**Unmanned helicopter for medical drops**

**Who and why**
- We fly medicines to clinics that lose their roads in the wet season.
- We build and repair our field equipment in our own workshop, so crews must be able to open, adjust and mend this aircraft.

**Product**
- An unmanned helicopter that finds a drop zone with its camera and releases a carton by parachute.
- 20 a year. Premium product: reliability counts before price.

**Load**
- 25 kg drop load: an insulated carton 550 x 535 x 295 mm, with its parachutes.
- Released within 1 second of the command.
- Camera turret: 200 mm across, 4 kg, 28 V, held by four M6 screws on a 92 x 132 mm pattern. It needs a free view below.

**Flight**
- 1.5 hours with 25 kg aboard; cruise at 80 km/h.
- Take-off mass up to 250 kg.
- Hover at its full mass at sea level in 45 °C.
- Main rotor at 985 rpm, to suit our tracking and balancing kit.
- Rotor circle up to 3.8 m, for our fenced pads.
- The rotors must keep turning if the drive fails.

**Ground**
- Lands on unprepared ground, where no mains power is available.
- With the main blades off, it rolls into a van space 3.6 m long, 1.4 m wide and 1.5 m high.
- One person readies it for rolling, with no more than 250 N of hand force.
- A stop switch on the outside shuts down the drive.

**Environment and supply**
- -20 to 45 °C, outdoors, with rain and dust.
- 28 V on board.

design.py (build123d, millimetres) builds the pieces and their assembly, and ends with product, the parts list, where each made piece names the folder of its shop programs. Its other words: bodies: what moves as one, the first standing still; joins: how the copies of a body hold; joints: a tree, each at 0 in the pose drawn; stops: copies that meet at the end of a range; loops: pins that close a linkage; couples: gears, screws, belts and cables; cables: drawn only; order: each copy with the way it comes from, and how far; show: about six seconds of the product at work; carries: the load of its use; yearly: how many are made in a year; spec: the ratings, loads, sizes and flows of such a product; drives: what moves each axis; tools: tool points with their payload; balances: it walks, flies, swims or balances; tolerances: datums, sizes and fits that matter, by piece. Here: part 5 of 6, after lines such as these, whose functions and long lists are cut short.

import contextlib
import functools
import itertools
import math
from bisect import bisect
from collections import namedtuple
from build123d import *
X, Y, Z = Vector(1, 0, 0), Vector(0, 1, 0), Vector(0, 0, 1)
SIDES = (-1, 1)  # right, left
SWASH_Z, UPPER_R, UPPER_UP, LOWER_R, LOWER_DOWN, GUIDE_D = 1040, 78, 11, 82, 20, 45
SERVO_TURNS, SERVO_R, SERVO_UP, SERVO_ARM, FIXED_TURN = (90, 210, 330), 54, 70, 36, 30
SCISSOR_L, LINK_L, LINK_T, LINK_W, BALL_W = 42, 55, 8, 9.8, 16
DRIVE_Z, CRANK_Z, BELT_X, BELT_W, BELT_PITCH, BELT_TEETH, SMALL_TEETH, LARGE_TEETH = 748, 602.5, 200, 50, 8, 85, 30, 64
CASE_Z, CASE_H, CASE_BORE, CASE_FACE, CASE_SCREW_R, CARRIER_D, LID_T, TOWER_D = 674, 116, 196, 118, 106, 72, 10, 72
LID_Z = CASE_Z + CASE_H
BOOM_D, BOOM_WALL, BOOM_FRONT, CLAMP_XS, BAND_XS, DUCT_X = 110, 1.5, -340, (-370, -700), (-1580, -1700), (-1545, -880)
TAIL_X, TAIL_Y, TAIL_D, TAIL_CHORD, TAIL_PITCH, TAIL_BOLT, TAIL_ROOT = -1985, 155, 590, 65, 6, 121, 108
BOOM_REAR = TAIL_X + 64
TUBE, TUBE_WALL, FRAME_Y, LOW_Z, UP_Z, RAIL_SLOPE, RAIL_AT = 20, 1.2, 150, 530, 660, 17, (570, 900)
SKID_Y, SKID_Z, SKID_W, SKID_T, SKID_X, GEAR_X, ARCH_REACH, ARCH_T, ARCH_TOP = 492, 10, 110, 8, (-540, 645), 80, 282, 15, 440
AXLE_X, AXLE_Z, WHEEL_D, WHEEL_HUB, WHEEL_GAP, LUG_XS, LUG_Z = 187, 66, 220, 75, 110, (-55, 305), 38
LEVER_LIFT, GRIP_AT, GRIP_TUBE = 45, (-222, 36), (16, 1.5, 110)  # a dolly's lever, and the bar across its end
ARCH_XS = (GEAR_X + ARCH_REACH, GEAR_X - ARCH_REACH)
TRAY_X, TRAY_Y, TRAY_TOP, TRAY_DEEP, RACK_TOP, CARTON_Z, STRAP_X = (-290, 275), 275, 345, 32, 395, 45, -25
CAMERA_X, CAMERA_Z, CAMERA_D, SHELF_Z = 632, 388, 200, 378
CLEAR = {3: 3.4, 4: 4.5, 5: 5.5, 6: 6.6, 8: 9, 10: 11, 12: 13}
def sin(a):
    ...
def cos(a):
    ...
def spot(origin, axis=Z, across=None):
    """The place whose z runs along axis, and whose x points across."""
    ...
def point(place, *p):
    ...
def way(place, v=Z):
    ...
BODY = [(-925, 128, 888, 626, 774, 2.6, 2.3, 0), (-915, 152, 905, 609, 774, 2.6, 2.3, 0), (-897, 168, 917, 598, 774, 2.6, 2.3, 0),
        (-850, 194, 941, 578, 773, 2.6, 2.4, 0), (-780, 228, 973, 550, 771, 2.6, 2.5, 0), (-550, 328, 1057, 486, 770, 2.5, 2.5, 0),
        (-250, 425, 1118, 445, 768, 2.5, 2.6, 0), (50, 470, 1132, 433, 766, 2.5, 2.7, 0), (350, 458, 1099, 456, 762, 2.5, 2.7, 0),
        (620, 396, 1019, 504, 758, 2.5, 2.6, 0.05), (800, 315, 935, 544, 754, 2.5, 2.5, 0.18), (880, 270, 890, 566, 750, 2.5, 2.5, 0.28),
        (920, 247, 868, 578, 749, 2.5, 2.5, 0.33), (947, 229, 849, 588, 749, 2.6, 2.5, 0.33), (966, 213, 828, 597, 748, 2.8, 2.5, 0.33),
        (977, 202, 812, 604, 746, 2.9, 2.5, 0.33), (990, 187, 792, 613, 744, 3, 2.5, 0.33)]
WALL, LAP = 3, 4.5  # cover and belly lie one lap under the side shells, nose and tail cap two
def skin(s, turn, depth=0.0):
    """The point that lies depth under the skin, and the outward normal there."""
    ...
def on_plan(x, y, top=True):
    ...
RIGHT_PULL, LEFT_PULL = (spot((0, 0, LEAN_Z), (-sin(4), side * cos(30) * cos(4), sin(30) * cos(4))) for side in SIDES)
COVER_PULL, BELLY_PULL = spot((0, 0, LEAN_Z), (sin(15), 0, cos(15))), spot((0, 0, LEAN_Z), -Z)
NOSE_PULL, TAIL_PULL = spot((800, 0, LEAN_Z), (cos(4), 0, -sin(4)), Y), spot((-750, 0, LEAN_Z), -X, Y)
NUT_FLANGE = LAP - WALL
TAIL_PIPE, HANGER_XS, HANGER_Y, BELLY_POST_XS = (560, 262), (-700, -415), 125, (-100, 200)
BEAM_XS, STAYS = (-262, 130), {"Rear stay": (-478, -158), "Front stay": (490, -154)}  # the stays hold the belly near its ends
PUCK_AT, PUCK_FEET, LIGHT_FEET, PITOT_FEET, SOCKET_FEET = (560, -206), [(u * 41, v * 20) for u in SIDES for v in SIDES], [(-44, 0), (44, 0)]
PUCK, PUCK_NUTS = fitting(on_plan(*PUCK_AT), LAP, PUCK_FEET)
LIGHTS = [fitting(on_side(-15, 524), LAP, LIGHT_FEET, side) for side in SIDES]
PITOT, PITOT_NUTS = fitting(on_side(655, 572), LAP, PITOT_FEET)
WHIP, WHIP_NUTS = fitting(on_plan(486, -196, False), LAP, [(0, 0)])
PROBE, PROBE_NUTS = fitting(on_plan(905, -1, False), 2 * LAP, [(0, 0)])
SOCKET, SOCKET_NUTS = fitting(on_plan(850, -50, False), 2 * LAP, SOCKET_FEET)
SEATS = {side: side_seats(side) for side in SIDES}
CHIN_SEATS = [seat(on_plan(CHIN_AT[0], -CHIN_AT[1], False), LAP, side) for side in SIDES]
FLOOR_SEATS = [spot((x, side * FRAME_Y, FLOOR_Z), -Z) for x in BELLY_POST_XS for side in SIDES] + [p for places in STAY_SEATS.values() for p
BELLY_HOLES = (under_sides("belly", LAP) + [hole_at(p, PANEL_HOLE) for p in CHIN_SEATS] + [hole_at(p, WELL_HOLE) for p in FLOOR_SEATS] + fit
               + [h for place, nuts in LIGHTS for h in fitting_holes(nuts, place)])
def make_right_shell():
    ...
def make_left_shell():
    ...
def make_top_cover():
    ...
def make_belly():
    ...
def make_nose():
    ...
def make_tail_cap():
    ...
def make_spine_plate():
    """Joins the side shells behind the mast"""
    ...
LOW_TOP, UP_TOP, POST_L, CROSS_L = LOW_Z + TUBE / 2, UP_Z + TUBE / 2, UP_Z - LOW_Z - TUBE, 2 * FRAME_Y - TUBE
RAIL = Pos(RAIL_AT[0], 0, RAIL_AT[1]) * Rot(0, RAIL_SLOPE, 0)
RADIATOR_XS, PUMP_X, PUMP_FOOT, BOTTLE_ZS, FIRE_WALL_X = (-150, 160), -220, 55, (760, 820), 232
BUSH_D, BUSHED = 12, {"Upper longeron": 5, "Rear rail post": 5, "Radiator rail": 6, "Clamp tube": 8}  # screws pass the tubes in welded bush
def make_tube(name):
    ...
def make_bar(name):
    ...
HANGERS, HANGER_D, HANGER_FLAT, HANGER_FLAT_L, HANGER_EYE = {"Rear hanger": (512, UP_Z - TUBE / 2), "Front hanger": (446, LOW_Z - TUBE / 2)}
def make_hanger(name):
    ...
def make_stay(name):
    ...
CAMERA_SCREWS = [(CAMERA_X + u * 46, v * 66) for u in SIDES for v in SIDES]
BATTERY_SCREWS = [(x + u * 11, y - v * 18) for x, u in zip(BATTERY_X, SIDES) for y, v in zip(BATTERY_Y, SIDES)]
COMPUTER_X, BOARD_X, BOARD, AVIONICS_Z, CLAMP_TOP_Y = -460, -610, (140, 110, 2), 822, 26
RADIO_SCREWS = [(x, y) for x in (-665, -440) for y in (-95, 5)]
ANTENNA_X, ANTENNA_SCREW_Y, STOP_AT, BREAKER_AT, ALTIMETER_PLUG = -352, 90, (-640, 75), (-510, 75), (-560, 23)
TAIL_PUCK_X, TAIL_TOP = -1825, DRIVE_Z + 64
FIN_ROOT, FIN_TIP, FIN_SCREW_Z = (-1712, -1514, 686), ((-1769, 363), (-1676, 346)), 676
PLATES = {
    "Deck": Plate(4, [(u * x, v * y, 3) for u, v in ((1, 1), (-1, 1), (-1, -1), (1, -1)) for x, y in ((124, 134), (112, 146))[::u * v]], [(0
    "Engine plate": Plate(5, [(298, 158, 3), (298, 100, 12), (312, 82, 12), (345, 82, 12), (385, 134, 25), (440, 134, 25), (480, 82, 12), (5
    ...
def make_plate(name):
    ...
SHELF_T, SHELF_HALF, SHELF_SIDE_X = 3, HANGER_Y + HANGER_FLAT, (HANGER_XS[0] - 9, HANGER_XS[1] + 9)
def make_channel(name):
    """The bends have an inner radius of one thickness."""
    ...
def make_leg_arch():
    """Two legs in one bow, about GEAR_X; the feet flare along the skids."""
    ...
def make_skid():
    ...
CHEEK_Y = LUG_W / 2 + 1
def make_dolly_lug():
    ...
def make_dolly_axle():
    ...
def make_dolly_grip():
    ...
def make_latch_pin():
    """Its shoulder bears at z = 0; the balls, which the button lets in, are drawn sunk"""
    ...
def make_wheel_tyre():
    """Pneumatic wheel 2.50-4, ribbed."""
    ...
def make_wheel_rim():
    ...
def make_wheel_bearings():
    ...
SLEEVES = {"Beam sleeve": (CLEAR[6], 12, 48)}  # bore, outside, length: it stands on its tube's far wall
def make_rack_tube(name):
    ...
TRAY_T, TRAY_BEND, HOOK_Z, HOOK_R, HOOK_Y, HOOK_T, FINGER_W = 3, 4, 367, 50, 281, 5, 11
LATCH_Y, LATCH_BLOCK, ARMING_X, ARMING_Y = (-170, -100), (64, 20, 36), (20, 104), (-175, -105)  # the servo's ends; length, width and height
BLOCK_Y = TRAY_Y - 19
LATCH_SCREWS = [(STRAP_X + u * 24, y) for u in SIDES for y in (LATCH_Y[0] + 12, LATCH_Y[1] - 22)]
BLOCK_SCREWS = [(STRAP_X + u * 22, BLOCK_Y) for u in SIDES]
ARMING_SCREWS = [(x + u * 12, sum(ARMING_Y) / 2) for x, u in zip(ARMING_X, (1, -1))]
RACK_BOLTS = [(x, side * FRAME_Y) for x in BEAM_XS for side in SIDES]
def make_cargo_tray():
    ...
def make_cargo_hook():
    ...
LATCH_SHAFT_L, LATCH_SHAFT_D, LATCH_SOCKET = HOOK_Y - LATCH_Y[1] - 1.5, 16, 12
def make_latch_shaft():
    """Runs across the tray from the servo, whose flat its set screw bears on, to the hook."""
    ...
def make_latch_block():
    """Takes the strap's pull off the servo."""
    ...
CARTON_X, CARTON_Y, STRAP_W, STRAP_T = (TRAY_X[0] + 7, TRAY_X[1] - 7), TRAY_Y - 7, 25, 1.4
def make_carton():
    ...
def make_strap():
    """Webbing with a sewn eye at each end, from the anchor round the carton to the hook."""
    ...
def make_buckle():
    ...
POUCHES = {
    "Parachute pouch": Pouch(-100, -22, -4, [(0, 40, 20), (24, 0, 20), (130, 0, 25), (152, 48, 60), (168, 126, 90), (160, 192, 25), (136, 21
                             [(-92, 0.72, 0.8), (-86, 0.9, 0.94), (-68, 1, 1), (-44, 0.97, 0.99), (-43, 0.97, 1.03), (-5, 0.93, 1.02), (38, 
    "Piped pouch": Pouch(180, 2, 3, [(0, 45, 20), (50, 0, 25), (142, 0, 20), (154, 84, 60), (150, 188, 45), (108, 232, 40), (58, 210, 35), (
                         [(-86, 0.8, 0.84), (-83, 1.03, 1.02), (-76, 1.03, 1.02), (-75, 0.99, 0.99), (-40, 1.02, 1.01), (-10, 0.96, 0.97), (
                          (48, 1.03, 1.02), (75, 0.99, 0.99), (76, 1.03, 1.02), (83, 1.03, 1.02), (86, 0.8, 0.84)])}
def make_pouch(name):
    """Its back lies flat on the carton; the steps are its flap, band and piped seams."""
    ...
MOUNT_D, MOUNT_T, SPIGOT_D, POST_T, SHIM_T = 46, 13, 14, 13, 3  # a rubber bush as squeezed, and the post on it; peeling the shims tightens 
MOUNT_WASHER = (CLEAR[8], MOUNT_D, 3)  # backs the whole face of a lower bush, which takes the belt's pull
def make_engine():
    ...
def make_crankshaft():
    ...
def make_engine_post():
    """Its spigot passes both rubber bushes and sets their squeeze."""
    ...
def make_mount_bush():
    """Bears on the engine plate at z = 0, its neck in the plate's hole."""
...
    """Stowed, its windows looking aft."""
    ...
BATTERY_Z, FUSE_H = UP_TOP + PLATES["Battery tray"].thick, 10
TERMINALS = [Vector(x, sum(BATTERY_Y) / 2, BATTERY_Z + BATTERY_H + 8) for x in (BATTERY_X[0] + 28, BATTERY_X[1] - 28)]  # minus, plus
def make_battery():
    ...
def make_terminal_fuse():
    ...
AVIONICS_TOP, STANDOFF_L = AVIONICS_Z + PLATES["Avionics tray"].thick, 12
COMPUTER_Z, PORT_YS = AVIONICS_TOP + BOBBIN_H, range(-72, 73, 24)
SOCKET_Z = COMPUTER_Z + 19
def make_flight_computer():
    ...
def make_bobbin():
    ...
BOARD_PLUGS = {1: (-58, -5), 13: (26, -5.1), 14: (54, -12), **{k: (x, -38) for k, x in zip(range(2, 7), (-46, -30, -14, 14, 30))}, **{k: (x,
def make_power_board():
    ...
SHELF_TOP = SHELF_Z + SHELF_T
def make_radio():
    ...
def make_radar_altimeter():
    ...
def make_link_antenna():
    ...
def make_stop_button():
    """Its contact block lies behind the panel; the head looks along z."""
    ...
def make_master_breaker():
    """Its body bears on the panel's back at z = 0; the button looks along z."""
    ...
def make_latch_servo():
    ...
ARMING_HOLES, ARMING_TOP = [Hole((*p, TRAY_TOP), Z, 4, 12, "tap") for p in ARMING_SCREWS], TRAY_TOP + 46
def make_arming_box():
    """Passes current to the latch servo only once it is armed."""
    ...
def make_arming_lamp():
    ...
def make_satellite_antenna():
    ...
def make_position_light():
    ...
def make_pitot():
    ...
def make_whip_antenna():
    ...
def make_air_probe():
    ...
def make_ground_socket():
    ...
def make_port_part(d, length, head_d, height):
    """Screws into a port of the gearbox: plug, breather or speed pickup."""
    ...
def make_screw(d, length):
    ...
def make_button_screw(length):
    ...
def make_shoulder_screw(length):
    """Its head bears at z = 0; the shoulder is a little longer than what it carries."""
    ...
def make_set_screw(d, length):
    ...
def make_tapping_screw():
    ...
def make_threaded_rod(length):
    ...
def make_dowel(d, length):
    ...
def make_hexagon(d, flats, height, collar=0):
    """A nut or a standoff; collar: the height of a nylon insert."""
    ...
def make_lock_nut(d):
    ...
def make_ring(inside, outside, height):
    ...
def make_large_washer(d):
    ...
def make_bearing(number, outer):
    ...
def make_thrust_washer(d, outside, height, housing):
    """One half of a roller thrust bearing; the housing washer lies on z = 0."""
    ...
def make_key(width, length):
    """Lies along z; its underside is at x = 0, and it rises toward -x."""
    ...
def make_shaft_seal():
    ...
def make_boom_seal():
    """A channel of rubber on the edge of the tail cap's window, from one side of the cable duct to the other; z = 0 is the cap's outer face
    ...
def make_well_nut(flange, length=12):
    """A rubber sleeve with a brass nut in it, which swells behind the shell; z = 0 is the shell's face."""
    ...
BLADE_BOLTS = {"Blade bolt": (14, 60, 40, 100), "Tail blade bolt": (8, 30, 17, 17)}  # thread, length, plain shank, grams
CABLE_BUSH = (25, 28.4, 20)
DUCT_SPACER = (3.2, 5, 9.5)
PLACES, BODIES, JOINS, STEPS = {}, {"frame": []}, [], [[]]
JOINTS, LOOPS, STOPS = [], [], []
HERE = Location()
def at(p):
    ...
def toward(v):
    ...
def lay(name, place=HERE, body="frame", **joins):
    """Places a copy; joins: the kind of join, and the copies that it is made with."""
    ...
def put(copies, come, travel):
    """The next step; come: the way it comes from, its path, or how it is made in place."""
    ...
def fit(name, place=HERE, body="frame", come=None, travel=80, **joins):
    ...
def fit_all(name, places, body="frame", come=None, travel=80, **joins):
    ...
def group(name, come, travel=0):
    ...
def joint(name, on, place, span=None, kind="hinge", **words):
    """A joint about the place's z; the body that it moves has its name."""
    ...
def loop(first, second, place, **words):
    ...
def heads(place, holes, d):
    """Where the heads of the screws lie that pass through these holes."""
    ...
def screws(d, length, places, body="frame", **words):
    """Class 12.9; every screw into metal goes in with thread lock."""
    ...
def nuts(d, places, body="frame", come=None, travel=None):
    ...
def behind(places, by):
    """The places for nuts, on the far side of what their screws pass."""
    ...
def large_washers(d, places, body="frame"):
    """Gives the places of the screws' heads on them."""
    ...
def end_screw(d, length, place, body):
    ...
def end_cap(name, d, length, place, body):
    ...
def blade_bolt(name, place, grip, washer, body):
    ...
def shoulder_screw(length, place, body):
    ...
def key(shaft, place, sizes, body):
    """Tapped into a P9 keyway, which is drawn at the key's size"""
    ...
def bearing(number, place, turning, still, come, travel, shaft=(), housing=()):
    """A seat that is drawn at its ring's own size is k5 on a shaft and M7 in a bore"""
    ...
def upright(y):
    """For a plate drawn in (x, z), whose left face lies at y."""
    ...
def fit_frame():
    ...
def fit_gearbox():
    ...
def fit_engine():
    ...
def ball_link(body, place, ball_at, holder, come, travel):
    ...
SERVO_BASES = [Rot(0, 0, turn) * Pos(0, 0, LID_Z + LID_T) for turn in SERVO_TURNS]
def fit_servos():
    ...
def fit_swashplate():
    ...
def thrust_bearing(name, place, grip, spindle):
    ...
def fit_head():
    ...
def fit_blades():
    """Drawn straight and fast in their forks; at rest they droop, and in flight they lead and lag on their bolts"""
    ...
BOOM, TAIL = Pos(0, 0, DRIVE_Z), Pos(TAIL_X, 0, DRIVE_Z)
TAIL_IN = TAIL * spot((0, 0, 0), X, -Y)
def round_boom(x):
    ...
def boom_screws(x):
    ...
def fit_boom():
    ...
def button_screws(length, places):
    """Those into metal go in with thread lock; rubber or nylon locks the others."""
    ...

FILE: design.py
def fit_tail(boom):
    axis, hub_at = TAIL * spot((0, 0, 0), Y, X), TAIL * Pos(0, TAIL_Y, 0)
    rotor = joint("tail rotor", "frame", axis * Pos(0, 0, LEFT_BEARING_Y))
    slider = joint("tail slider", rotor, axis * Pos(0, 0, RING_Y), [-9, 9], "slide")
    ring = joint("pitch ring", slider, axis * Pos(0, 0, RING_Y))
    for x in BAND_XS:
        fit("Tail band", round_boom(x), come=-X, travel=x - BOOM_REAR + 20, clamp=boom)
    fit("Fin", upright(BAND_EARS[0]), travel=30)
    screws(5, 25, [spot((x, BAND_EARS[0] - 3, FIN_SCREW_Z), -Y) for x in BAND_XS])
    with group("tail unit", -X, 80):
        box = fit("Tail housing", TAIL)
        with group("tail rotor shaft", -Y, 230):
            shaft = fit("Tail rotor shaft", axis, rotor)
            key(shaft, axis, TAIL_SHAFT_KEYS[0], rotor)
            fit("Tail pinion", TAIL * spot((0, 0, 0), -Y, X), rotor, travel=40, press=shaft)
            bearing(6002, axis * Pos(0, 0, LEFT_BEARING_Y), rotor, "frame", Y, 140, shaft, box)
            _, outer = bearing(6001, axis * Pos(0, 0, RIGHT_BEARING_Y), rotor, "frame", -Y, 20, shaft)
        cap = TAIL * spot((0, 0, 0), -Y, X)
        fit("Bearing cap", cap, travel=30, press=outer)
        screws(4, 12, heads(cap, TAIL_CAP_HOLES, 4))
        carrier_at = TAIL * spot((0, 0, 0), X, Y)
        with group("tail input", X, 60):
            carrier = fit("Tail carrier", carrier_at)
            inner, _ = bearing(6002, TAIL_IN * Pos(0, 0, TAIL_BEARING_XS[0]), "tail shaft", "frame", -X, 20, housing=carrier)
            stub = fit("Tail input shaft", TAIL_IN, "tail shaft", travel=100, press=inner)
            bearing(6002, TAIL_IN * Pos(0, 0, TAIL_BEARING_XS[1]), "tail shaft", "frame", X, 60, stub, carrier)
            for sizes in TAIL_INPUT_KEYS:
                key(stub, TAIL_IN, sizes, "tail shaft")
            fit("Tail wheel", TAIL_IN, "tail shaft", -X, 30, press=stub)
        screws(5, 16, heads(carrier_at, TAIL_CARRIER_HOLES, 5))
        output = TAIL * spot((*TAIL_SERVO_AT, -42), -Z, X)
        servo = joint("tail servo", "frame", output, [-10, 10])
        put([lay("Tail servo", TAIL), lay("Tail output", output, servo)], -X, 40)
        screws(4, 35, [TAIL * spot((BOX_X[0] - 28, *p), -X) for p in TAIL_SERVO_SCREWS])
        fit("Tail horn", output * Pos(0, 0, 1), servo, travel=20)
        end_screw(4, 10, output * Pos(0, 0, 7), servo)
        with group("slider", Y, 110):
            ring_at = TAIL * spot((0, RING_Y, 0), Y, -X)
            ring_copy = fit("Pitch ring", ring_at, ring)
            inner, _ = bearing(6804, ring_at * Pos(0, 0, -3.5), slider, ring, Y, 20, housing=ring_copy)
            fit("Pitch ring clip", ring_at * Pos(0, 0, RING_GROOVE[0]), ring, "wound")
            fit("Pitch slider", axis, slider, travel=30, press=inner)
            fit("Slider clip", ring_at * Pos(0, 0, -4.7), slider, "wound")
        tip = TAIL * spot((0, TAIL_SERVO_AT[1], TAIL_LINK_Z + 1), -Z, Y)
        link = joint("servo link", servo, tip)
        fit("Servo link", tip * Pos(0, 0, 0.2), link, travel=20)
        for y, body in ((0, servo), (RING_Y - TAIL_SERVO_AT[1], ring)):
            shoulder_screw(6.4, tip * Pos(y, 0, 6.4), body)
        loop(link, ring, tip * Pos(RING_Y - TAIL_SERVO_AT[1], 0, 0))
        hub = fit("Tail hub", hub_at * spot((0, 0, 0), Z, X), rotor, Y, 40)
        fit("Hub pin", hub_at * spot((-12, 0, 0), X), rotor, travel=35, press=[hub, shaft])
        for k, up in enumerate((1, -1), 1):
            grip_at = hub_at * spot((0, 0, 0), Z * up, (-up * cos(TAIL_PITCH), -sin(TAIL_PITCH), 0))
            body = joint(f"tail blade {k}", rotor, grip_at * Pos(0, 0, TAIL_NEEDLES[0]))  # drawn free; its link and the servo keep it between -13 and 26 degrees of pitch
            with group(f"tail grip {k}", Z * up, 45):
                grip = fit("Tail grip", grip_at, body)
                for z, side in zip(TAIL_NEEDLES, SIDES):
                    fit("Tail needles", grip_at * Pos(0, 0, z), body, Z * up * side, 50, press=grip)
            thrust_bearing("Tail thrust", grip_at * Pos(0, 0, TAIL_THRUST), body, rotor)
            end_cap("Tail spindle cap", 6, 16, grip_at * Pos(0, 0, TAIL_THRUST + 9), rotor)
            fork = fit("Tail fork", grip_at, body, travel=20)
            fit("Fork pin", grip_at * spot((-16, 0, FORK_PIN_Z), X), body, travel=40, press=[grip, fork])
            ball_at = grip_at * spot((TAIL_BALL[0], 0, TAIL_BALL[1] + 2), X)
            knee = spot(ball_at.position - Y * LINK_L, Z * up)
            link = joint(f"tail link {k}", slider, knee)
            ball_link(link, spot(ball_at.position, X * -up, -Y), ball_at, body, way(ball_at), 30)
            screws(6, 22, [ball_at * Pos(0, 0, BALL_W / 2)], body)
            shoulder_screw(10, knee * Pos(0, 0, 5), slider)
            fit("Tail blade", grip_at * spot((0, 0, 0), Y, Z), body, Z * up, 40)
            blade_bolt("Tail blade bolt", grip_at * spot((0, TAIL_TINE, TAIL_BOLT), Y), 2 * TAIL_TINE, 1.6, body)
            weight_at = grip_at * spot(TAIL_GRIP_HOLES[1].at, -Y)
            fit("Pitch weight", weight_at, body, travel=20)
            screws(6, 35, [weight_at * Pos(0, 0, WEIGHT_L)], body)
    button_screws(8, boom_screws(BOOM_SCREW_X))
    fit("Tail plug", TAIL, come=-Y, travel=30)
    screws(4, 10, [TAIL * spot((x, -BOX_Y - 3, z), -Y) for x, z in PLUG_SCREWS])
    posts = [TAIL * Pos(20, side * 24, BOX_Z) for side in SIDES]
    fit_all("Spacer", posts, travel=30)
    with group("tail antenna", Z, 40):
        fit("Antenna plate")
        fit("Satellite antenna", Pos(TAIL_PUCK_X, 0, TAIL_TOP + 2), travel=20)
        bolts = [Pos(TAIL_PUCK_X + u, v, TAIL_TOP + 7) for u, v in PUCK_FEET]
        button_screws(16, bolts)
        nuts(5, behind(bolts, 7))
    screws(4, 35, [p * Pos(0, 0, 26) for p in posts])
    screws(4, 10, [Pos(BAND_XS[1], side * 14, TAIL_TOP + 2) for side in SIDES])


def fit_battery():
    fit("Battery", come=-Y, travel=120)
    bolts = [Pos(*p, BATTERY_Z + 5) for p in BATTERY_SCREWS]
    screws(6, 16, bolts)
    nuts(6, behind(bolts, BATTERY_Z + 5 - UP_TOP))
    screws(8, 16, [Pos(TERMINALS[0])])
    fit("Terminal fuse", Pos(TERMINALS[1]), travel=20)
    screws(8, 25, [Pos(TERMINALS[1] + Z * FUSE_H)])


def fit_tanks():
    for side in SIDES:
        place = Pos(TANK_AT[0], side * TANK_AT[1], TANK_Z)
        tank = fit("Fuel tank", place, come=Y * side, travel=200)
        fit("Tank plug", place * Pos(0, 0, TANK[2] + NECK_H), travel=370, press=tank)  # its own screw swells it in the neck
        for u in SIDES:
            fit("Tank strap", Pos(0, side * TANK_AT[1] + u * TANK_STRAP_Y, 0), come="tied", tie=[tank, "Outrigger-1", "Outrigger-2"])  # drawn tight by a cam buckle


def well_nuts(shell_copy, places, name="Well nut"):
    """They are pushed in, and grip fully only as their screws swell them"""
    fit_all(name, places, travel=18, press=shell_copy)


def sunk(places, depth):
    return [p * Pos(0, 0, -depth) for p in places]


def panel_screws(length, places):
    fit_all("Rubber washer", places, travel=10)
    button_screws(length, sunk(places, -1.25))


def fit_fitting(name, place, shell_copy, nut_places, thick, own=None):
    well_nuts(shell_copy, nut_places)
    fit(name, own or place, come=way(place), travel=30)
    if thick:
        button_screws(16, sunk(nut_places, -NUT_FLANGE - thick))


def seats(name):
    return [p for side in SIDES for p in SEATS[side][name]]


def fit_turret():
    """Two finer axes steady the cameras inside the ball"""
    turret = Pos(CAMERA_X, 0, CAMERA_Z)
    pan = joint("camera pan", "frame", turret * Pos(0, 0, TURRET_SPLIT))
    tilt = joint("camera tilt", pan, turret * spot((0, 0, 0), Y), [-200, 20])
    put([lay("Turret base", turret), lay("Turret yoke", turret, pan), lay("Turret ball", turret, tilt)], -Z, 80)
    screws(6, 16, [Pos(*p, LOW_TOP + PLATES["Camera plate"].thick) for p in CAMERA_SCREWS])


def window_z(x):
    """The height at which a shelf hanger passes the belly."""
    return skin(*on_plan(x, -HANGER_Y, False), LAP + WALL / 2)[0].Z


def fit_underside():
    with group("nose", [X * 40 + Z * 40, X * 250]):
        nose = fit("Nose", NOSE_PULL)
        well_nuts(nose, sunk(seats("nose"), 2 * LAP), "Tall well nut")
        well_nuts(nose, sunk(CHIN_SEATS, LAP))
        fit_fitting("Air probe", PROBE, nose, PROBE_NUTS, 0)
        fit_fitting("Ground socket", SOCKET, nose, SOCKET_NUTS, 3)
    with group("belly", -Z, 420):
        belly = fit("Belly", BELLY_PULL)
        well_nuts(belly, sunk(seats("belly"), LAP))
        fit_all("Grommet", behind(FLOOR_SEATS, WALL), travel=10, press=belly)
        fit_all("Cable bush", [Pos(x, side * HANGER_Y, window_z(x) - CABLE_BUSH[2] / 2) for x in HANGER_XS for side in SIDES], come=-Z, travel=40, press=belly)
        for place, nut_places in LIGHTS:
            fit_fitting("Position light", place, belly, nut_places, 3)
        fit_fitting("Pitot", PITOT, belly, PITOT_NUTS, 3, HERE)
        fit_fitting("Whip antenna", WHIP, belly, WHIP_NUTS, 0, HERE)
    button_screws(16, large_washers(5, FLOOR_SEATS))
    panel_screws(16, CHIN_SEATS)
    with group("shelf", -Z, 120):
        fit("Shelf")
        fit("Radar altimeter", come=-Z)
        fit("Radio")
        screws(5, 16, [Pos(*p, SHELF_TOP + 3) for p in RADIO_SCREWS])
        fit("Link antenna", come=-Z)
        screws(5, 12, [Pos(ANTENNA_X, side * ANTENNA_SCREW_Y, SHELF_TOP) for side in SIDES])
        fit("Stop button", spot((*STOP_AT, SHELF_Z), -Z), travel=45)
        fit("Button nut", Pos(*STOP_AT, SHELF_TOP), travel=40)
        fit("Master breaker", spot((*BREAKER_AT, SHELF_TOP), -Z), come=Z, travel=30)
        fit("Breaker nut", spot((*BREAKER_AT, SHELF_Z), -Z), travel=30)
    screws(5, 12, [spot((x, side * (SHELF_HALF + SHELF_T), eye), Y * side) for x, (eye, _) in zip(HANGER_XS, HANGERS.values()) for side in SIDES])


HOOK, LATCH = (spot((STRAP_X, y, HOOK_Z), Y, -X) for y in (HOOK_Y - 1, LATCH_Y[1]))


def fit_landing_gear():
    with group("landing gear", -Z, 460):
        skids = fit_all("Skid", [Pos(0, side * SKID_Y, 0) for side in SIDES])
        fit_all("Leg arch", [Pos(GEAR_X, 0, 0) * Rot(0, 0, turn) for turn in (0, 180)], weld=skids)
        for side, skid in zip(SIDES, skids):
            fit_all("Dolly lug", [Pos(x, side * SKID_Y, SKID_Z + SKID_T) for x in LUG_XS], weld=skid)
    screws(10, 35, [spot((x, side * FRAME_Y, ARCH_TOP - ARCH_T), -Z) for x in ARCH_XS for side in SIDES])
    hook = joint("cargo hook", "frame", HOOK, [-55, 0])

    def from_below(points):
        return [spot((*p, TRAY_TOP - TRAY_T), -Z) for p in points]
    with group("rack", -Z, 440):
        fit("Cargo tray")
        fit_all("Rack beam", [Pos(x, 0, TRAY_TOP + 25) * Rot(0, 0, 90) for x in BEAM_XS])
        fit_all("Beam sleeve", [Pos(*p, TRAY_TOP + 2) for p in RACK_BOLTS])
        put([lay("Latch servo"), lay("Latch output", LATCH, hook)], Z, 60)
        put([lay("Arming box"), lay("Arming lamp", Pos(ARMING_X[0] + 28, sum(ARMING_Y) / 2, ARMING_TOP))], Z, 60)
        screws(4, 12, from_below(LATCH_SCREWS + ARMING_SCREWS))
        fit("Latch block", Pos(STRAP_X, BLOCK_Y, TRAY_TOP))
        screws(4, 45, from_below(BLOCK_SCREWS))
        nuts(4, behind(from_below(BLOCK_SCREWS), TRAY_T + LATCH_BLOCK[2]))
        fit("Latch shaft", LATCH * Pos(0, 0, 1.5), hook, travel=LATCH_SHAFT_L + 20)
        fit("Small set screw", LATCH * spot((0, SPLINE_FLAT + 5, 1.5 + LATCH_SOCKET / 2), Y), hook, travel=12)
        fit("Cargo hook", HOOK * Pos(0, 0, 1), hook, travel=20)
        end_screw(4, 10, HOOK * Pos(0, 0, 1 + HOOK_T), hook)
        fit("Strap anchor", Pos(STRAP_X, 0, 0) * upright(-TRAY_Y), travel=20)
        bolts = [spot((STRAP_X + x, TRAY_T - TRAY_Y, z), Y) for x, z, _ in PLATES["Strap anchor"].holes]
        button_screws(16, bolts)
        nuts(5, behind(bolts, TRAY_T + 3))
    screws(6, 65, from_below(RACK_BOLTS))


def fit_shells():
    with group("top cover", (1, 0, 0.15), 500):
        cover = fit("Top cover", COVER_PULL)
        well_nuts(cover, sunk(seats("cover"), LAP))
        fit_fitting("Satellite antenna", PUCK, cover, PUCK_NUTS, 5)
    with group("spine", Z, 50):
        well_nuts(fit("Spine plate"), sunk(seats("spine"), LAP))
    for name, side, place in (("Right shell", -1, RIGHT_PULL), ("Left shell", 1, LEFT_PULL)):
        fit(name, place, come=(0, side, 0.1), travel=480)
        panel_screws(16, SEATS[side]["belly"] + SEATS[side]["cover"] + SEATS[side]["spine"])
        panel_screws(20, SEATS[side]["nose"] + SEATS[side]["tail"])


def fit_cargo():
    fit("Carton", come=-Z, travel=340)
    fit("Strap", come="tied", tie="Strap anchor-1")
    fit("Buckle", come=-Y)
    for name, (y, z, lean, *_) in POUCHES.items():
        fit(name, Pos(CARTON_X[1], y, z) * Rot(lean, 0, 0), come=X, travel=120)


def fit_dollies():
    """Each lever turns on its front lug; pressed down, it lifts the skid onto its wheels, and a ball-lock pin latches it to the rear lug."""
    for k, side in enumerate(SIDES, 1):
        y = side * SKID_Y
        pivot, catch = (spot((x, y + side * (CHEEK_Y + 3), LUG_Z), Y * side) for x in LUG_XS[::-1])
        lever = joint(f"dolly lever {k}", "frame", spot((LUG_XS[1], y, LUG_Z), Y), [0, LEVER_LIFT], holds_by="hand")
        with group(lever, [Z * 60, Y * side * 300]):
            axle = fit("Dolly axle", spot((AXLE_X, y, AXLE_Z), Y), lever)
            cheeks = [fit("Dolly cheek", upright(y + u * (CHEEK_Y + 1.5) + 1.5), lever, Y * u, 130, weld=axle) for u in SIDES]
            fit("Dolly grip", spot((GRIP_AT[0], y - GRIP_TUBE[2] / 2, GRIP_AT[1]), Y), lever, travel=100, weld=cheeks)
            for u in SIDES:
                place = spot((AXLE_X, y + u * WHEEL_GAP / 2, AXLE_Z), Y * u)
                wheel = joint(f"wheel {2 + side + (u > 0)}", lever, spot(place.position, Y))
                put([lay("Wheel bearings", place, lever), lay("Wheel rim", place, wheel), lay("Wheel tyre", place, wheel)], Y * u, 90)
                end_screw(8, 16, place * Pos(0, 0, WHEEL_HUB), lever)
        screws(10, 50, [pivot], lever)
        nuts(10, behind([pivot], 2 * CHEEK_Y + 6), lever, travel=WHEEL_GAP + 10)
        fit("Latch pin", catch, joint(f"dolly latch {k}", "frame", catch, [0, 48], "slide", loose=True), travel=48)
        STOPS.extend({"joint": lever, "at": end, "between": [cheeks[0], f"Skid-{k}"]} for end in (0, LEVER_LIFT))


def fit_tail_cap():
    with group("tail cap", -X, 1200):
        cap = fit("Tail cap", TAIL_PULL)
        well_nuts(cap, sunk(seats("tail"), 2 * LAP), "Tall well nut")
    fit("Boom seal", round_boom(BODY[0][0] + 2 * LAP), come="wound", press=cap)  # pushed onto the window's edge, round the boom


fit_frame()
fit_turret()
fit_gearbox()
fit_engine()
fit_servos()
fit_swashplate()
fit_head()
boom_copy = fit_boom()
fit_tail_cap()
fit_tail(boom_copy)
fit_battery()
fit_tanks()
fit_underside()
fit_landing_gear()
fit_shells()
fit_blades()
fit_cargo()
fit_dollies()


def copies(name, piece):
    return [place * piece for place in PLACES[name]]


if __name__ == "__main__":
    assembly = Compound(children=[
        *copies("Right shell", make_right_shell()),  # Right shell
        *copies("Nose", make_nose()),  # Nose
        *copies("Lower longeron", make_tube("Lower longeron")),  # Lower longeron
        *copies("Cross tube", make_tube("Cross tube")),  # Cross tube
        *copies("Post", make_tube("Post")),  # Post
        *copies("Brace", make_tube("Brace")),  # Brace
        *copies("Engine plate", make_plate("Engine plate")),  # Engine plate
        *copies("Upper longeron", make_tube("Upper longeron")),  # Upper longeron
        *copies("Rear rail post", make_tube("Rear rail post")),  # Rear rail post
        *copies("Front rail post", make_tube("Front rail post")),  # Front rail post
        *copies("Radiator rail", make_tube("Radiator rail")),  # Radiator rail
        *copies("Leg post", make_bar("Leg post")),  # Leg post
        *copies("Belly post", make_bar("Belly post")),  # Belly post
        *copies("Rack post", make_bar("Rack post")),  # Rack post
        *copies("Rear stay", make_stay("Rear stay")),  # Rear stay
        *copies("Front stay", make_stay("Front stay")),  # Front stay
        *copies("Outrigger", make_tube("Outrigger")),  # Outrigger
        *copies("Tail cap", make_tail_cap()),  # Tail cap
        *copies("Battery tray", make_plate("Battery tray")),  # Battery tray
        *copies("Fire wall", make_plate("Fire wall")),  # Fire wall
        *copies("Camera plate", make_plate("Camera plate")),  # Camera plate
        *copies("Clamp tube", make_tube("Clamp tube")),  # Clamp tube
        *copies("Deck", make_plate("Deck")),  # Deck
        *copies("Rear hanger", make_hanger("Rear hanger")),  # Rear hanger
        *copies("Front hanger", make_hanger("Front hanger")),  # Front hanger
        *copies("Gearbox case", make_gearbox_case()),  # Gearbox case
        *copies("Mast", make_mast()),  # Mast
        *copies("Pinion carrier", make_pinion_carrier()),  # Pinion carrier
        *copies("Pinion shaft", make_pinion_shaft()),  # Pinion shaft
        *copies("Seal sleeve", make_seal_sleeve()),  # Seal sleeve
        *copies("Gearbox lid", make_gearbox_lid()),  # Gearbox lid
        *copies("Fuel tank", make_fuel_tank()),  # Fuel tank
        *copies("Mast tower", make_mast_tower()),  # Mast tower
        *copies("Engine post", make_engine_post()),  # Engine post
        *copies("Air duct", make_air_duct()),  # Air duct
        *copies("Servo horn", make_horn("Servo horn")),  # Servo horn
        *copies("Guide collar", make_collar("Guide collar")),  # Guide collar
        *copies("Fixed ring", make_fixed_ring()),  # Fixed ring
        *copies("Turning ring", make_turning_ring()),  # Turning ring
        *copies("Scissor arm", make_scissor_arm()),  # Scissor arm
        *copies("Ball link", make_ball_link()),  # Ball link
        *copies("Driver collar", make_collar("Driver collar")),  # Driver collar
        *copies("Rotor hub", make_rotor_hub()),  # Rotor hub
        *copies("Teeter bush", make_teeter_bush()),  # Teeter bush
        *copies("Spindle", make_spindle()),  # Spindle
        *copies("Blade grip", make_blade_grip()),  # Blade grip
        *copies("Left shell", make_left_shell()),  # Left shell
        *copies("Belly", make_belly()),  # Belly
        *copies("Spindle cap", make_cap("Spindle cap")),  # Spindle cap
        *copies("Blade fork", make_blade_fork()),  # Blade fork
        *copies("Teeter pin", make_teeter_pin()),  # Teeter pin
        *copies("Pitch arm", make_pitch_arm()),  # Pitch arm
        *copies("Boom clamp", make_boom_clamp()),  # Boom clamp
        *copies("Boom", make_boom()),  # Boom
        *copies("Drive tube", make_drive_tube()),  # Drive tube
        *copies("Shaft hanger", make_shaft_hanger()),  # Shaft hanger
        *copies("Bearing sleeve", make_bearing_sleeve()),  # Bearing sleeve
        *copies("Cable duct", make_cable_duct()),  # Cable duct
        *copies("Avionics tray", make_plate("Avionics tray")),  # Avionics tray
        *copies("Power board", make_power_board()),  # Power board
        *copies("Tail band", make_tail_band()),  # Tail band
        *copies("Fin", make_plate("Fin")),  # Fin
        *copies("Tail housing", make_tail_housing()),  # Tail housing
        *copies("Tail rotor shaft", make_tail_rotor_shaft()),  # Tail rotor shaft
        *copies("Bearing cap", make_bearing_cap()),  # Bearing cap
        *copies("Tail carrier", make_tail_carrier()),  # Tail carrier
        *copies("Tail input shaft", make_tail_input_shaft()),  # Tail input shaft
        *copies("Tail horn", make_horn("Tail horn")),  # Tail horn
        *copies("Pitch ring", make_pitch_ring()),  # Pitch ring
        *copies("Pitch slider", make_pitch_slider()),  # Pitch slider
        *copies("Servo link", make_plate("Servo link")),  # Servo link
        *copies("Tail hub", make_tail_hub()),  # Tail hub
        *copies("Tail grip", make_tail_grip()),  # Tail grip
        *copies("Tail spindle cap", make_cap("Tail spindle cap")),  # Tail spindle cap
        *copies("Tail fork", make_tail_fork()),  # Tail fork
        *copies("Tail blade", make_tail_blade()),  # Tail blade
        *copies("Pitch weight", make_pitch_weight()),  # Pitch weight
        *copies("Antenna plate", make_channel("Antenna plate")),  # Antenna plate
        *copies("Shelf", make_channel("Shelf")),  # Shelf
        *copies("Skid", make_skid()),  # Skid
        *copies("Leg arch", make_leg_arch()),  # Leg arch
        *copies("Dolly lug", make_dolly_lug()),  # Dolly lug
        *copies("Cargo tray", make_cargo_tray()),  # Cargo tray
        *copies("Rack beam", make_rack_tube("Rack beam")),  # Rack beam
        *copies("Cargo hook", make_cargo_hook()),  # Cargo hook
        *copies("Latch shaft", make_latch_shaft()),  # Latch shaft
        *copies("Latch block", make_latch_block()),  # Latch block
        *copies("Strap anchor", make_plate("Strap anchor")),  # Strap anchor
        *copies("Spine plate", make_spine_plate()),  # Spine plate

        *copies("Main blade", make_main_blade()),  # Main blade
        *copies("Blade skin", make_plate("Blade skin")),  # Blade skin
        *copies("Blade core", make_blade_core()),  # Blade core
        *copies("Nose weight", make_nose_weight()),  # Nose weight
        *copies("Root filler", make_root_filler()),  # Root filler
        *copies("Root doubler", make_plate("Root doubler")),  # Root doubler
        *copies("Blade tip", make_blade_tip()),  # Blade tip
        *copies("Dolly axle", make_dolly_axle()),  # Dolly axle
        *copies("Dolly cheek", make_plate("Dolly cheek")),  # Dolly cheek
        *copies("Dolly grip", make_dolly_grip()),  # Dolly grip
        *copies("Frame bush M5", make_ring(CLEAR[5], BUSH_D, TUBE)),  # Frame bush M5
        *copies("Frame bush M6", make_ring(CLEAR[6], BUSH_D, TUBE)),  # Frame bush M6
        *copies("Frame bush M8", make_ring(CLEAR[8], BUSH_D, TUBE)),  # Frame bush M8
        *copies("Top cover", make_top_cover()),  # Top cover
        *copies("Turret base", make_turret_base()),  # Turret base
        *copies("Turret yoke", make_turret_yoke()),  # Turret yoke
        *copies("Turret ball", make_turret_ball()),  # Turret ball
        *copies("Drain plug", make_port_part(12, 12, 17, 4)),  # Drain plug
        *copies("Crown wheel", make_crown_wheel()),  # Crown wheel
        *copies("Shaft seal", make_shaft_seal()),  # Shaft seal
        *copies("Bevel pinion", make_bevel_pinion()),  # Bevel pinion
        *copies("Speed pickup", make_port_part(8, PICKUP_L, 13, 22)),  # Speed pickup
        *copies("Breather", make_port_part(10, 10, 16, 24)),  # Breather
        *copies("Freewheel", make_freewheel()),  # Freewheel
        *copies("Large pulley", make_large_pulley()),  # Large pulley
        *copies("Pulley clip", make_ring(*PULLEY_CLIP)),  # Pulley clip
        *copies("Peel shim", make_ring(8.4, MOUNT_D, SHIM_T)),  # Peel shim
        *copies("Mount bush", make_mount_bush()),  # Mount bush
        *copies("Mount washer", make_ring(*MOUNT_WASHER)),  # Mount washer
        *copies("Engine", make_engine()),  # Engine
        *copies("Crankshaft", make_crankshaft()),  # Crankshaft
        *copies("Clutch rotor", make_clutch_rotor()),  # Clutch rotor
        *copies("Clutch drum", make_clutch_drum()),  # Clutch drum
        *copies("Belt", make_belt()),  # Belt
        *copies("Silencer", make_silencer()),  # Silencer
        *copies("Intake", make_intake()),  # Intake
        *copies("Radiator", make_radiator()),  # Radiator
        *copies("Overflow bottle", make_overflow_bottle()),  # Overflow bottle
        *copies("Fuel pump", make_fuel_pump()),  # Fuel pump
        *copies("Swash servo", make_swash_servo()),  # Swash servo
        *copies("Swash output", make_servo_output(8.8)),  # Swash output
        *copies("Set screw", make_set_screw(6, 8)),  # Set screw
        *copies("Swash race", make_race(SPHERE_D, SPHERE_SEAT, 25)),  # Swash race
        *copies("Swash ball", make_ball(SPHERE_D, GUIDE_D, 32, 48)),  # Swash ball
        *copies("Race ring", make_ring(63, 70.8, 1.6)),  # Race ring
        *copies("Outer ring clip", make_ring(94, 102.8, 1.6)),  # Outer ring clip
        *copies("Inner ring clip", make_ring(77.2, 85, 1.6)),  # Inner ring clip
        *copies("Link race", make_race(BALL_D, 16, 6)),  # Link race
        *copies("Link ball", make_ball(BALL_D, 6, BALL_W, 8)),  # Link ball
        *copies("Link rod 120", make_threaded_rod(120)),  # Link rod 120
        *copies("Jam nut", make_hexagon(6, 10, 3)),  # Jam nut
        *copies("Rod end", make_rod_end()),  # Rod end
        *copies("Rod end ball", make_ball(BALL_D, 6, BALL_W, 8)),  # Rod end ball
        *copies("Grip needles", make_ring(SPINDLE_D, 32, 20)),  # Grip needles
        *copies("Grip thrust housing washer", make_thrust_washer(SPINDLE_D, 47, 15, True)),  # Grip thrust housing washer
        *copies("Grip thrust shaft washer", make_thrust_washer(SPINDLE_D, 47, 15, False)),  # Grip thrust shaft washer
        *copies("Stop pin", make_dowel(STOP_PIN_D, 60)),  # Stop pin
        *copies("Rear coupling", make_coupling(15, TAIL_STUB - 65, (5, 2.3))),  # Rear coupling
        *copies("Front coupling", make_coupling(25, SHAFT_END - BELT_X + 28, (8, 3.3), COUPLING_HOLES)),  # Front coupling
        *copies("Duct spacer", make_ring(*DUCT_SPACER)),  # Duct spacer
        *copies("Duct screw", make_tapping_screw()),  # Duct screw
        *copies("Flight computer", make_flight_computer()),  # Flight computer
        *copies("Bobbin", make_bobbin()),  # Bobbin
        *copies("Standoff", make_hexagon(3, 5.5, STANDOFF_L)),  # Standoff
        *copies("Tall well nut", make_well_nut(NUT_FLANGE + LAP)),  # Tall well nut
        *copies("Boom seal", make_boom_seal()),  # Boom seal
        *copies("Tail pinion", make_tail_pinion()),  # Tail pinion
        *copies("Tail wheel", make_tail_wheel()),  # Tail wheel
        *copies("Tail servo", make_tail_servo()),  # Tail servo
        *copies("Tail output", make_servo_output(6.8)),  # Tail output
        *copies("Tail plug", make_tail_plug()),  # Tail plug
        *copies("Slider clip", make_ring(19.1, 23.5, 1.2)),  # Slider clip
        *copies("Pitch ring clip", make_ring(*RING_CLIP)),  # Pitch ring clip
        *copies("Hub pin", make_dowel(5, 24)),  # Hub pin
        *copies("Tail needles", make_ring(10, 14, 10)),  # Tail needles
        *copies("Tail thrust housing washer", make_thrust_washer(10, 24, 9, True)),  # Tail thrust housing washer
        *copies("Tail thrust shaft washer", make_thrust_washer(10, 24, 9, False)),  # Tail thrust shaft washer
        *copies("Fork pin", make_dowel(3, 32)),  # Fork pin
        *copies("Tail blade bolt", make_screw(*BLADE_BOLTS["Tail blade bolt"][:2])),  # Tail blade bolt
        *copies("Washer M8", make_ring(8.4, 16, 1.6)),  # Washer M8
        *copies("Spacer", make_ring(4.3, 8, TAIL_TOP - DRIVE_Z - BOX_Z)),  # Spacer
        *copies("Satellite antenna", make_satellite_antenna()),  # Satellite antenna
        *copies("Battery", make_battery()),  # Battery
        *copies("Terminal fuse", make_terminal_fuse()),  # Terminal fuse
        *copies("Tank plug", make_tank_plug()),  # Tank plug
        *copies("Tank strap", make_tank_strap()),  # Tank strap
        *copies("Well nut", make_well_nut(NUT_FLANGE)),  # Well nut
        *copies("Air probe", make_air_probe()),  # Air probe
        *copies("Ground socket", make_ground_socket()),  # Ground socket
        *copies("Grommet", make_well_nut(NUT_FLANGE, WALL - 0.1)),  # Grommet
        *copies("Cable bush", make_ring(*CABLE_BUSH)),  # Cable bush
        *copies("Position light", make_position_light()),  # Position light
        *copies("Pitot", make_pitot()),  # Pitot
        *copies("Whip antenna", make_whip_antenna()),  # Whip antenna
        *copies("Rubber washer", make_ring(5, 16, 1.5)),  # Rubber washer
        *copies("Radar altimeter", make_radar_altimeter()),  # Radar altimeter
        *copies("Radio", make_radio()),  # Radio
        *copies("Link antenna", make_link_antenna()),  # Link antenna
        *copies("Stop button", make_stop_button()),  # Stop button
        *copies("Master breaker", make_master_breaker()),  # Master breaker
        *copies("Breaker nut", make_hexagon(12, 15, 4)),  # Breaker nut
        *copies("Beam sleeve", make_ring(*SLEEVES["Beam sleeve"])),  # Beam sleeve
        *copies("Latch servo", make_latch_servo()),  # Latch servo
        *copies("Latch output", make_servo_output(12.8, False)),  # Latch output
        *copies("Arming box", make_arming_box()),  # Arming box
        *copies("Arming lamp", make_arming_lamp()),  # Arming lamp
        *copies("Small set screw", make_set_screw(4, 5)),  # Small set screw
        *copies("Blade bolt", make_screw(*BLADE_BOLTS["Blade bolt"][:2])),  # Blade bolt
        *copies("Washer M14", make_ring(15, 28, 2.5)),  # Washer M14
        *copies("Carton", make_carton()),  # Carton
        *copies("Strap", make_strap()),  # Strap
        *copies("Buckle", make_buckle()),  # Buckle
        *copies("Parachute pouch", make_pouch("Parachute pouch")),  # Parachute pouch
        *copies("Piped pouch", make_pouch("Piped pouch")),  # Piped pouch
        *copies("Wheel bearings", make_wheel_bearings()),  # Wheel bearings
        *copies("Wheel rim", make_wheel_rim()),  # Wheel rim
        *copies("Wheel tyre", make_wheel_tyre()),  # Wheel tyre
        *copies("Latch pin", make_latch_pin()),  # Latch pin
        *copies("Bearing 205 inner", make_bearing(205, False)),  # Bearing 205 inner
        *copies("Bearing 205 outer", make_bearing(205, True)),  # Bearing 205 outer
        *copies("Bearing 6001 inner", make_bearing(6001, False)),  # Bearing 6001 inner
        *copies("Bearing 6001 outer", make_bearing(6001, True)),  # Bearing 6001 outer
        *copies("Bearing 6002 inner", make_bearing(6002, False)),  # Bearing 6002 inner
        *copies("Bearing 6002 outer", make_bearing(6002, True)),  # Bearing 6002 outer
        *copies("Bearing 6006 inner", make_bearing(6006, False)),  # Bearing 6006 inner
        *copies("Bearing 6006 outer", make_bearing(6006, True)),  # Bearing 6006 outer
        *copies("Bearing 6007 inner", make_bearing(6007, False)),  # Bearing 6007 inner
        *copies("Bearing 6007 outer", make_bearing(6007, True)),  # Bearing 6007 outer
        *copies("Bearing 6804 inner", make_bearing(6804, False)),  # Bearing 6804 inner
        *copies("Bearing 6804 outer", make_bearing(6804, True)),  # Bearing 6804 outer
        *copies("Bearing 6816 inner", make_bearing(6816, False)),  # Bearing 6816 inner
        *copies("Bearing 6816 outer", make_bearing(6816, True)),  # Bearing 6816 outer
        *copies("Button nut", make_hexagon(16, 20, 4)),  # Button nut
        *copies("Button screw M5x10", make_button_screw(10)),  # Button screw M5x10
        *copies("Button screw M5x16", make_button_screw(16)),  # Button screw M5x16
        *copies("Button screw M5x20", make_button_screw(20)),  # Button screw M5x20
        *copies("Button screw M5x8", make_button_screw(8)),  # Button screw M5x8
        *copies("Key 10x45", make_key(10, 45)),  # Key 10x45
        *copies("Key 4x10", make_key(4, 10)),  # Key 4x10
        *copies("Key 5x12", make_key(5, 12)),  # Key 5x12
        *copies("Key 5x25", make_key(5, 25)),  # Key 5x25
        *copies("Key 6x25", make_key(6, 25)),  # Key 6x25
        *copies("Key 8x32", make_key(8, 32)),  # Key 8x32
        *copies("Key 8x40", make_key(8, 40)),  # Key 8x40
        *copies("Large washer M10", make_large_washer(10)),  # Large washer M10
        *copies("Large washer M4", make_large_washer(4)),  # Large washer M4
        *copies("Large washer M5", make_large_washer(5)),  # Large washer M5
        *copies("Large washer M8", make_large_washer(8)),  # Large washer M8
        *copies("Lock nut M10", make_lock_nut(10)),  # Lock nut M10
        *copies("Lock nut M14", make_lock_nut(14)),  # Lock nut M14
        *copies("Lock nut M4", make_lock_nut(4)),  # Lock nut M4
        *copies("Lock nut M5", make_lock_nut(5)),  # Lock nut M5
        *copies("Lock nut M6", make_lock_nut(6)),  # Lock nut M6
        *copies("Lock nut M8", make_lock_nut(8)),  # Lock nut M8
        *copies("Screw M10x20", make_screw(10, 20)),  # Screw M10x20
        *copies("Screw M10x35", make_screw(10, 35)),  # Screw M10x35
        *copies("Screw M10x50", make_screw(10, 50)),  # Screw M10x50
        *copies("Screw M12x30", make_screw(12, 30)),  # Screw M12x30
        *copies("Screw M3x6", make_screw(3, 6)),  # Screw M3x6
        *copies("Screw M3x8", make_screw(3, 8)),  # Screw M3x8
        *copies("Screw M4x10", make_screw(4, 10)),  # Screw M4x10
        *copies("Screw M4x12", make_screw(4, 12)),  # Screw M4x12
        *copies("Screw M4x35", make_screw(4, 35)),  # Screw M4x35
        *copies("Screw M4x45", make_screw(4, 45)),  # Screw M4x45
        *copies("Screw M5x8", make_screw(5, 8)),  # Screw M5x8
        *copies("Screw M5x12", make_screw(5, 12)),  # Screw M5x12
        *copies("Screw M5x16", make_screw(5, 16)),  # Screw M5x16
        *copies("Screw M5x25", make_screw(5, 25)),  # Screw M5x25
        *copies("Screw M5x30", make_screw(5, 30)),  # Screw M5x30
        *copies("Screw M5x35", make_screw(5, 35)),  # Screw M5x35
        *copies("Screw M6x12", make_screw(6, 12)),  # Screw M6x12
        *copies("Screw M6x16", make_screw(6, 16)),  # Screw M6x16
        *copies("Screw M6x20", make_screw(6, 20)),  # Screw M6x20
        *copies("Screw M6x22", make_screw(6, 22)),  # Screw M6x22
        *copies("Screw M6x25", make_screw(6, 25)),  # Screw M6x25
        *copies("Screw M6x30", make_screw(6, 30)),  # Screw M6x30
        *copies("Screw M6x35", make_screw(6, 35)),  # Screw M6x35
        *copies("Screw M6x65", make_screw(6, 65)),  # Screw M6x65
        *copies("Screw M8x16", make_screw(8, 16)),  # Screw M8x16
        *copies("Screw M8x20", make_screw(8, 20)),  # Screw M8x20
        *copies("Screw M8x25", make_screw(8, 25)),  # Screw M8x25
        *copies("Screw M8x35", make_screw(8, 35)),  # Screw M8x35
        *copies("Screw M8x65", make_screw(8, 65)),  # Screw M8x65
        *copies("Shoulder screw 5x10", make_shoulder_screw(10)),  # Shoulder screw 5x10
        *copies("Shoulder screw 5x6", make_shoulder_screw(6.4)),  # Shoulder screw 5x6
    ])

def cable(d, *points, finish="black rubber"):
    """Runs through the points; its ends point at their neighbours."""
    p = [Vector(q) for q in points]
    ways = [(b - a).normalized() for a, b in zip(p, p[1:])]
    return {"d": d, "finish": finish, "through": [["frame", at(q), toward(a + b)] for q, a, b in zip(p, ways[:1] + ways, ways + ways[-1:])]}


def plug(k, *onward, pole=0):
    """From the power board's connector Jk, upward."""
    x, y = BOARD_PLUGS[k]
    return (BOARD_X + x, y + pole, AVIONICS_TOP + STANDOFF_L + BOARD[2] + 4), (BOARD_X + x, y + pole, AVIONICS_TOP + 55), *onward


def port(k, *onward):
    """From a socket of the flight computer, forward; they count from the right."""
    return (COMPUTER_X + 74, PORT_YS[k], SOCKET_Z), (COMPUTER_X + 98, PORT_YS[k], SOCKET_Z + 2), *onward


def window(k, side, turn):
    """Down through the bush round a rear (0) or front (1) shelf hanger."""
    return [(HANGER_XS[k] + 8.8 * cos(turn), side * HANGER_Y + 8.8 * sin(turn), window_z(HANGER_XS[k]) + up) for up in (16, 0, -16)]


def into(place, deep, far=40):
    """The last two points of a lead that meets a fitting from behind."""
    return point(place, 0, 0, -far), point(place, 0, 0, -deep)


def servo_socket(k):
    return point(SERVO_BASES[k], SERVO_R, 105, 50), point(SERVO_BASES[k], SERVO_R, 75, 45)


def duct(y, *onward):
    return (-730, y, 850), (-800, y, 815), (DUCT_X[1] + 20, y, 808), (DUCT_X[1], y, 808), (DUCT_X[0], y, 808), (DUCT_X[0] - 8, y, 808), (BAND_XS[0], y * 2, 820), *onward


RED, MINUS, PLUS, PUMP_Z, PLUG_TOP = "red rubber", *TERMINALS, UP_TOP + 40, TANK_Z + TANK[2] + NECK_H + 26
# Supply: the engine's 28 V 36 A generator and its starter hang on the 25.6 V battery by two 16 mm2 leads, behind the 125 A terminal fuse.
# From the 50 A terminal fuse a 6 mm2 lead goes through the 40 A master breaker in the shelf to J1 of the power board; the ground socket feeds J1 too.
# 28 V bus: J2 flight computer 1 A (3 A fuse); J3 radio and altimeter 1.5 A (5 A); J4 camera turret 2.2 A (5 A); J5 position lights 0.6 A (2 A); J6 fan 4.3 A (7 A).
# 28 V behind relay K1, which the stop button on J13 holds in: J7, J8, J9 swashplate servos, 3.6 A and 8 A peak each (10 A); J10 tail servo 1.5 A (5 A);
# J11 ignition, injectors, throttle and both fuel pumps 6 A (10 A); J12 latch servo, through the arming box, 0.6 A (2 A).
# 5 V 0.5 A from U1, on J14: speed pickup and satellite antennas, through the flight computer.
# Servos and turret have their own drivers and absolute encoders, and take their commands over a CAN pair in the same cable; the board joins that bus to the flight computer on J2, and ends it in 120 ohms at both ends.
CABLES = [
    cable(7, *plug(1, (-640, -70, 915), (-580, -150, 885), (-548, -190, 835), MINUS + Vector(0, 5, 2), pole=-3.6)),
    cable(7, PLUS + Vector(-48, 0, 28), PLUS + Vector(-48, 4, 55), (-405, -165, 880), (-430, -122, 800), (-445, -95, 700), (-452, -40, 625), (-452, 70, 595), (-440, 120, 545), *window(1, 1, 180),
          (-436, 115, 428), (-468, 90, 410), (BREAKER_AT[0] + 11, BREAKER_AT[1] + 9, 410), finish=RED),
    cable(7, *plug(1, (-630, 80, 915), (-560, 122, 830), (-520, 108, 700), (-470, 100, 580), (-432, 110, 520), *window(1, 1, 250), (-422, 100, 425), (-460, 70, 410), (BREAKER_AT[0] + 11, BREAKER_AT[1] - 9, 410), pole=3.6), finish=RED),
    cable(10, PLUS + Vector(-24, 0, 28), PLUS + Vector(-22, 4, 62), (-350, -165, 885), (-325, -105, 790), (-312, -100, 690), (-270, -110, 620), (-150, -118, 605), (150, -118, 605), (280, -118, 630), (335, -95, 642), (370, -84, 642), finish=RED),
    cable(10, MINUS + Vector(6, 5, 2), (-520, -170, 825), (-505, -112, 770), (-485, -78, 680), (-420, -70, 605), (-300, -92, 585), (-150, -98, 585), (150, -98, 585), (260, -100, 588), (303, -100, 588)),
    cable(4, *port(5, (-350, 52, 890), (-400, 55, 905), (-520, 40, 905), *plug(14)[::-1])),
    cable(8, *port(1, (-345, -52, 890), (-400, -60, 912), (-540, -72, 912), *plug(2)[::-1])),
    cable(6, *plug(3, (-660, -110, 880), (-680, -118, 800), (-676, -120, 660), (-684, -123, 600), *window(0, -1, 0), (-688, -105, 450), (-684, -55, 412), (-652, -45, 405))),
    cable(4, (-605, 15, 410), (-602, 38, 414), (-575, 40, 425), (ALTIMETER_PLUG[0], 25, 412), (*ALTIMETER_PLUG, SHELF_TOP + 10)),
    cable(5, *plug(13, (-660, 110, 880), (-680, 118, 800), (-676, 120, 660), (-684, 123, 600), *window(0, 1, 0), (-665, 100, 465), (*STOP_AT, 435), (*STOP_AT, SHELF_Z + 34))),
    cable(9, *plug(11, (-520, 115, 900), (-330, 130, 820), (60, 130, 815), (300, 115, 810), (520, 100, 800), (590, 50, 760), (580, 30, 742), (556, 30, 740))),
    cable(7, *plug(4, (-520, -115, 900), (-330, -130, 820), (60, -120, 812), (170, -110, 815), (300, -108, 830), (520, -100, 815), (610, -60, 720), (CAMERA_X, 0, 600), (CAMERA_X, 0, LOW_TOP + 16))),
    cable(6, *plug(6, (-520, -105, 915), (-330, -120, 835), (60, -125, 828), (300, -95, 845), (520, -80, 835), (600, -20, 815), point(RAIL, 62, 0, -32))),
    cable(7, *plug(7, (-500, 60, 915), (-330, 70, 900), (-200, 60, 860), *servo_socket(0))),
    cable(7, *plug(8, (-500, -40, 925), (-330, -90, 900), (-120, -140, 865), (-20, -150, 855), *servo_socket(1))),
    cable(7, *plug(9, (-500, 90, 925), (-330, 110, 900), (-60, 140, 870), (70, 125, 860), *servo_socket(2))),
    cable(6, *plug(10, *duct(-5.5, (-1640, -42, 796), (-1700, -60, 785), (-1860, -66, 780), (-1915, -69, 782), point(TAIL * TAIL_PLUG, 0, 0, -12)))),
    cable(6, point(TAIL * TAIL_PLUG, 0, 0, 64), point(TAIL * TAIL_PLUG, 0, 0, 80), (-1925, -66, 655), (-1985, -58, 650), (-2026, -52, 672), point(TAIL, *TAIL_MOTOR_AT, -54)),
    cable(5, *plug(12, (-540, 112, 890), (-410, 118, 790), (-394, 112, 640), (-394, 122, 540), *window(1, 1, 0), (-390, 126, 432), (-300, 120, 412), (-170, 114, 410), (-60, 60, 400), (60, -20, 390), (ARMING_X[1] - 22, -65, HOOK_Z), (ARMING_X[1] - 22, ARMING_Y[1] + 10, HOOK_Z))),
    cable(5, (ARMING_X[0] + 22, ARMING_Y[0] - 10, HOOK_Z), (ARMING_X[0] + 20, -205, HOOK_Z), (18, -222, HOOK_Z), (STRAP_X + 20, -205, HOOK_Z), (STRAP_X + 18, LATCH_Y[0] - 10, HOOK_Z)),
    *[cable(4, *plug(5, (-540, side * 112, 880), (-470, side * 130, 760), (-430, side * 126, 610), (-350, side * 126, 580), (-315, side * 170, 565), (-270, side * 230, 540), (-150, side * 300, 528), (-40, side * 345, 540), *into(place, 0, 14)))
      for side, (place, _) in zip(SIDES, LIGHTS)],
    *[cable(4, (556, side * 20, 700), (580, side * 50, 680), (560, side * 122, 685), (420, side * 128, 690), (250, side * 125, 700), (140, side * 128, 720), (-120, side * 128, 740), (PUMP_X + 30, side * 136, PUMP_Z + 34)) for side in SIDES],
    cable(4, *port(3, (-350, 0, 910), (-520, 10, 935), (-660, 10, 925), *duct(5.5, (-1640, 42, 800), (-1700, 58, 785), (-1780, 40, 800), (-1812, 14, 808), (TAIL_PUCK_X + 4, 0, 808)))),
    cable(4, *port(2, (-250, -60, 940), (0, -150, 990), (300, -200, 985), (480, -205, 965), *into(PUCK, 9))),
    cable(4, *port(4, (-250, 20, 855), (-140, 0, 850), (-85, 0, 842), (*PICKUP_AT, LID_Z + LID_T + 22))),
    cable(5, *port(0, (-300, -100, 870), (60, -122, 840), (300, -125, 850), (560, -200, 820), (620, -250, 680), *into(PITOT, 0)), finish="clear"),
    cable(3, *port(6, (-300, 100, 880), (60, 122, 840), (300, 125, 850), (560, 110, 815), (800, 0, 700), *into(PROBE, 12))),
    cable(4, (-453, -45, 405), (-425, -65, 408), (-406, -112, 435), *window(1, -1, 0)[::-1], (-388, -132, 510), (-300, -172, 502), (-202, -185, 490), (200, -200, 480), (420, -196, 525), *into(WHIP, 12, 36)),
    cable(5, (-453, -20, 405), (-420, -10, 405), (-370, 0, 400), (-325, 0, 385), (-318, 0, 360), (ANTENNA_X + 21, 0, SHELF_Z - 24)),
    cable(8, *plug(1, (-640, 40, 935), (-500, 105, 945), (-330, 140, 850), (60, 130, 828), (300, 122, 826), (560, 85, 775), (720, -20, 680), *into(SOCKET, 8))),
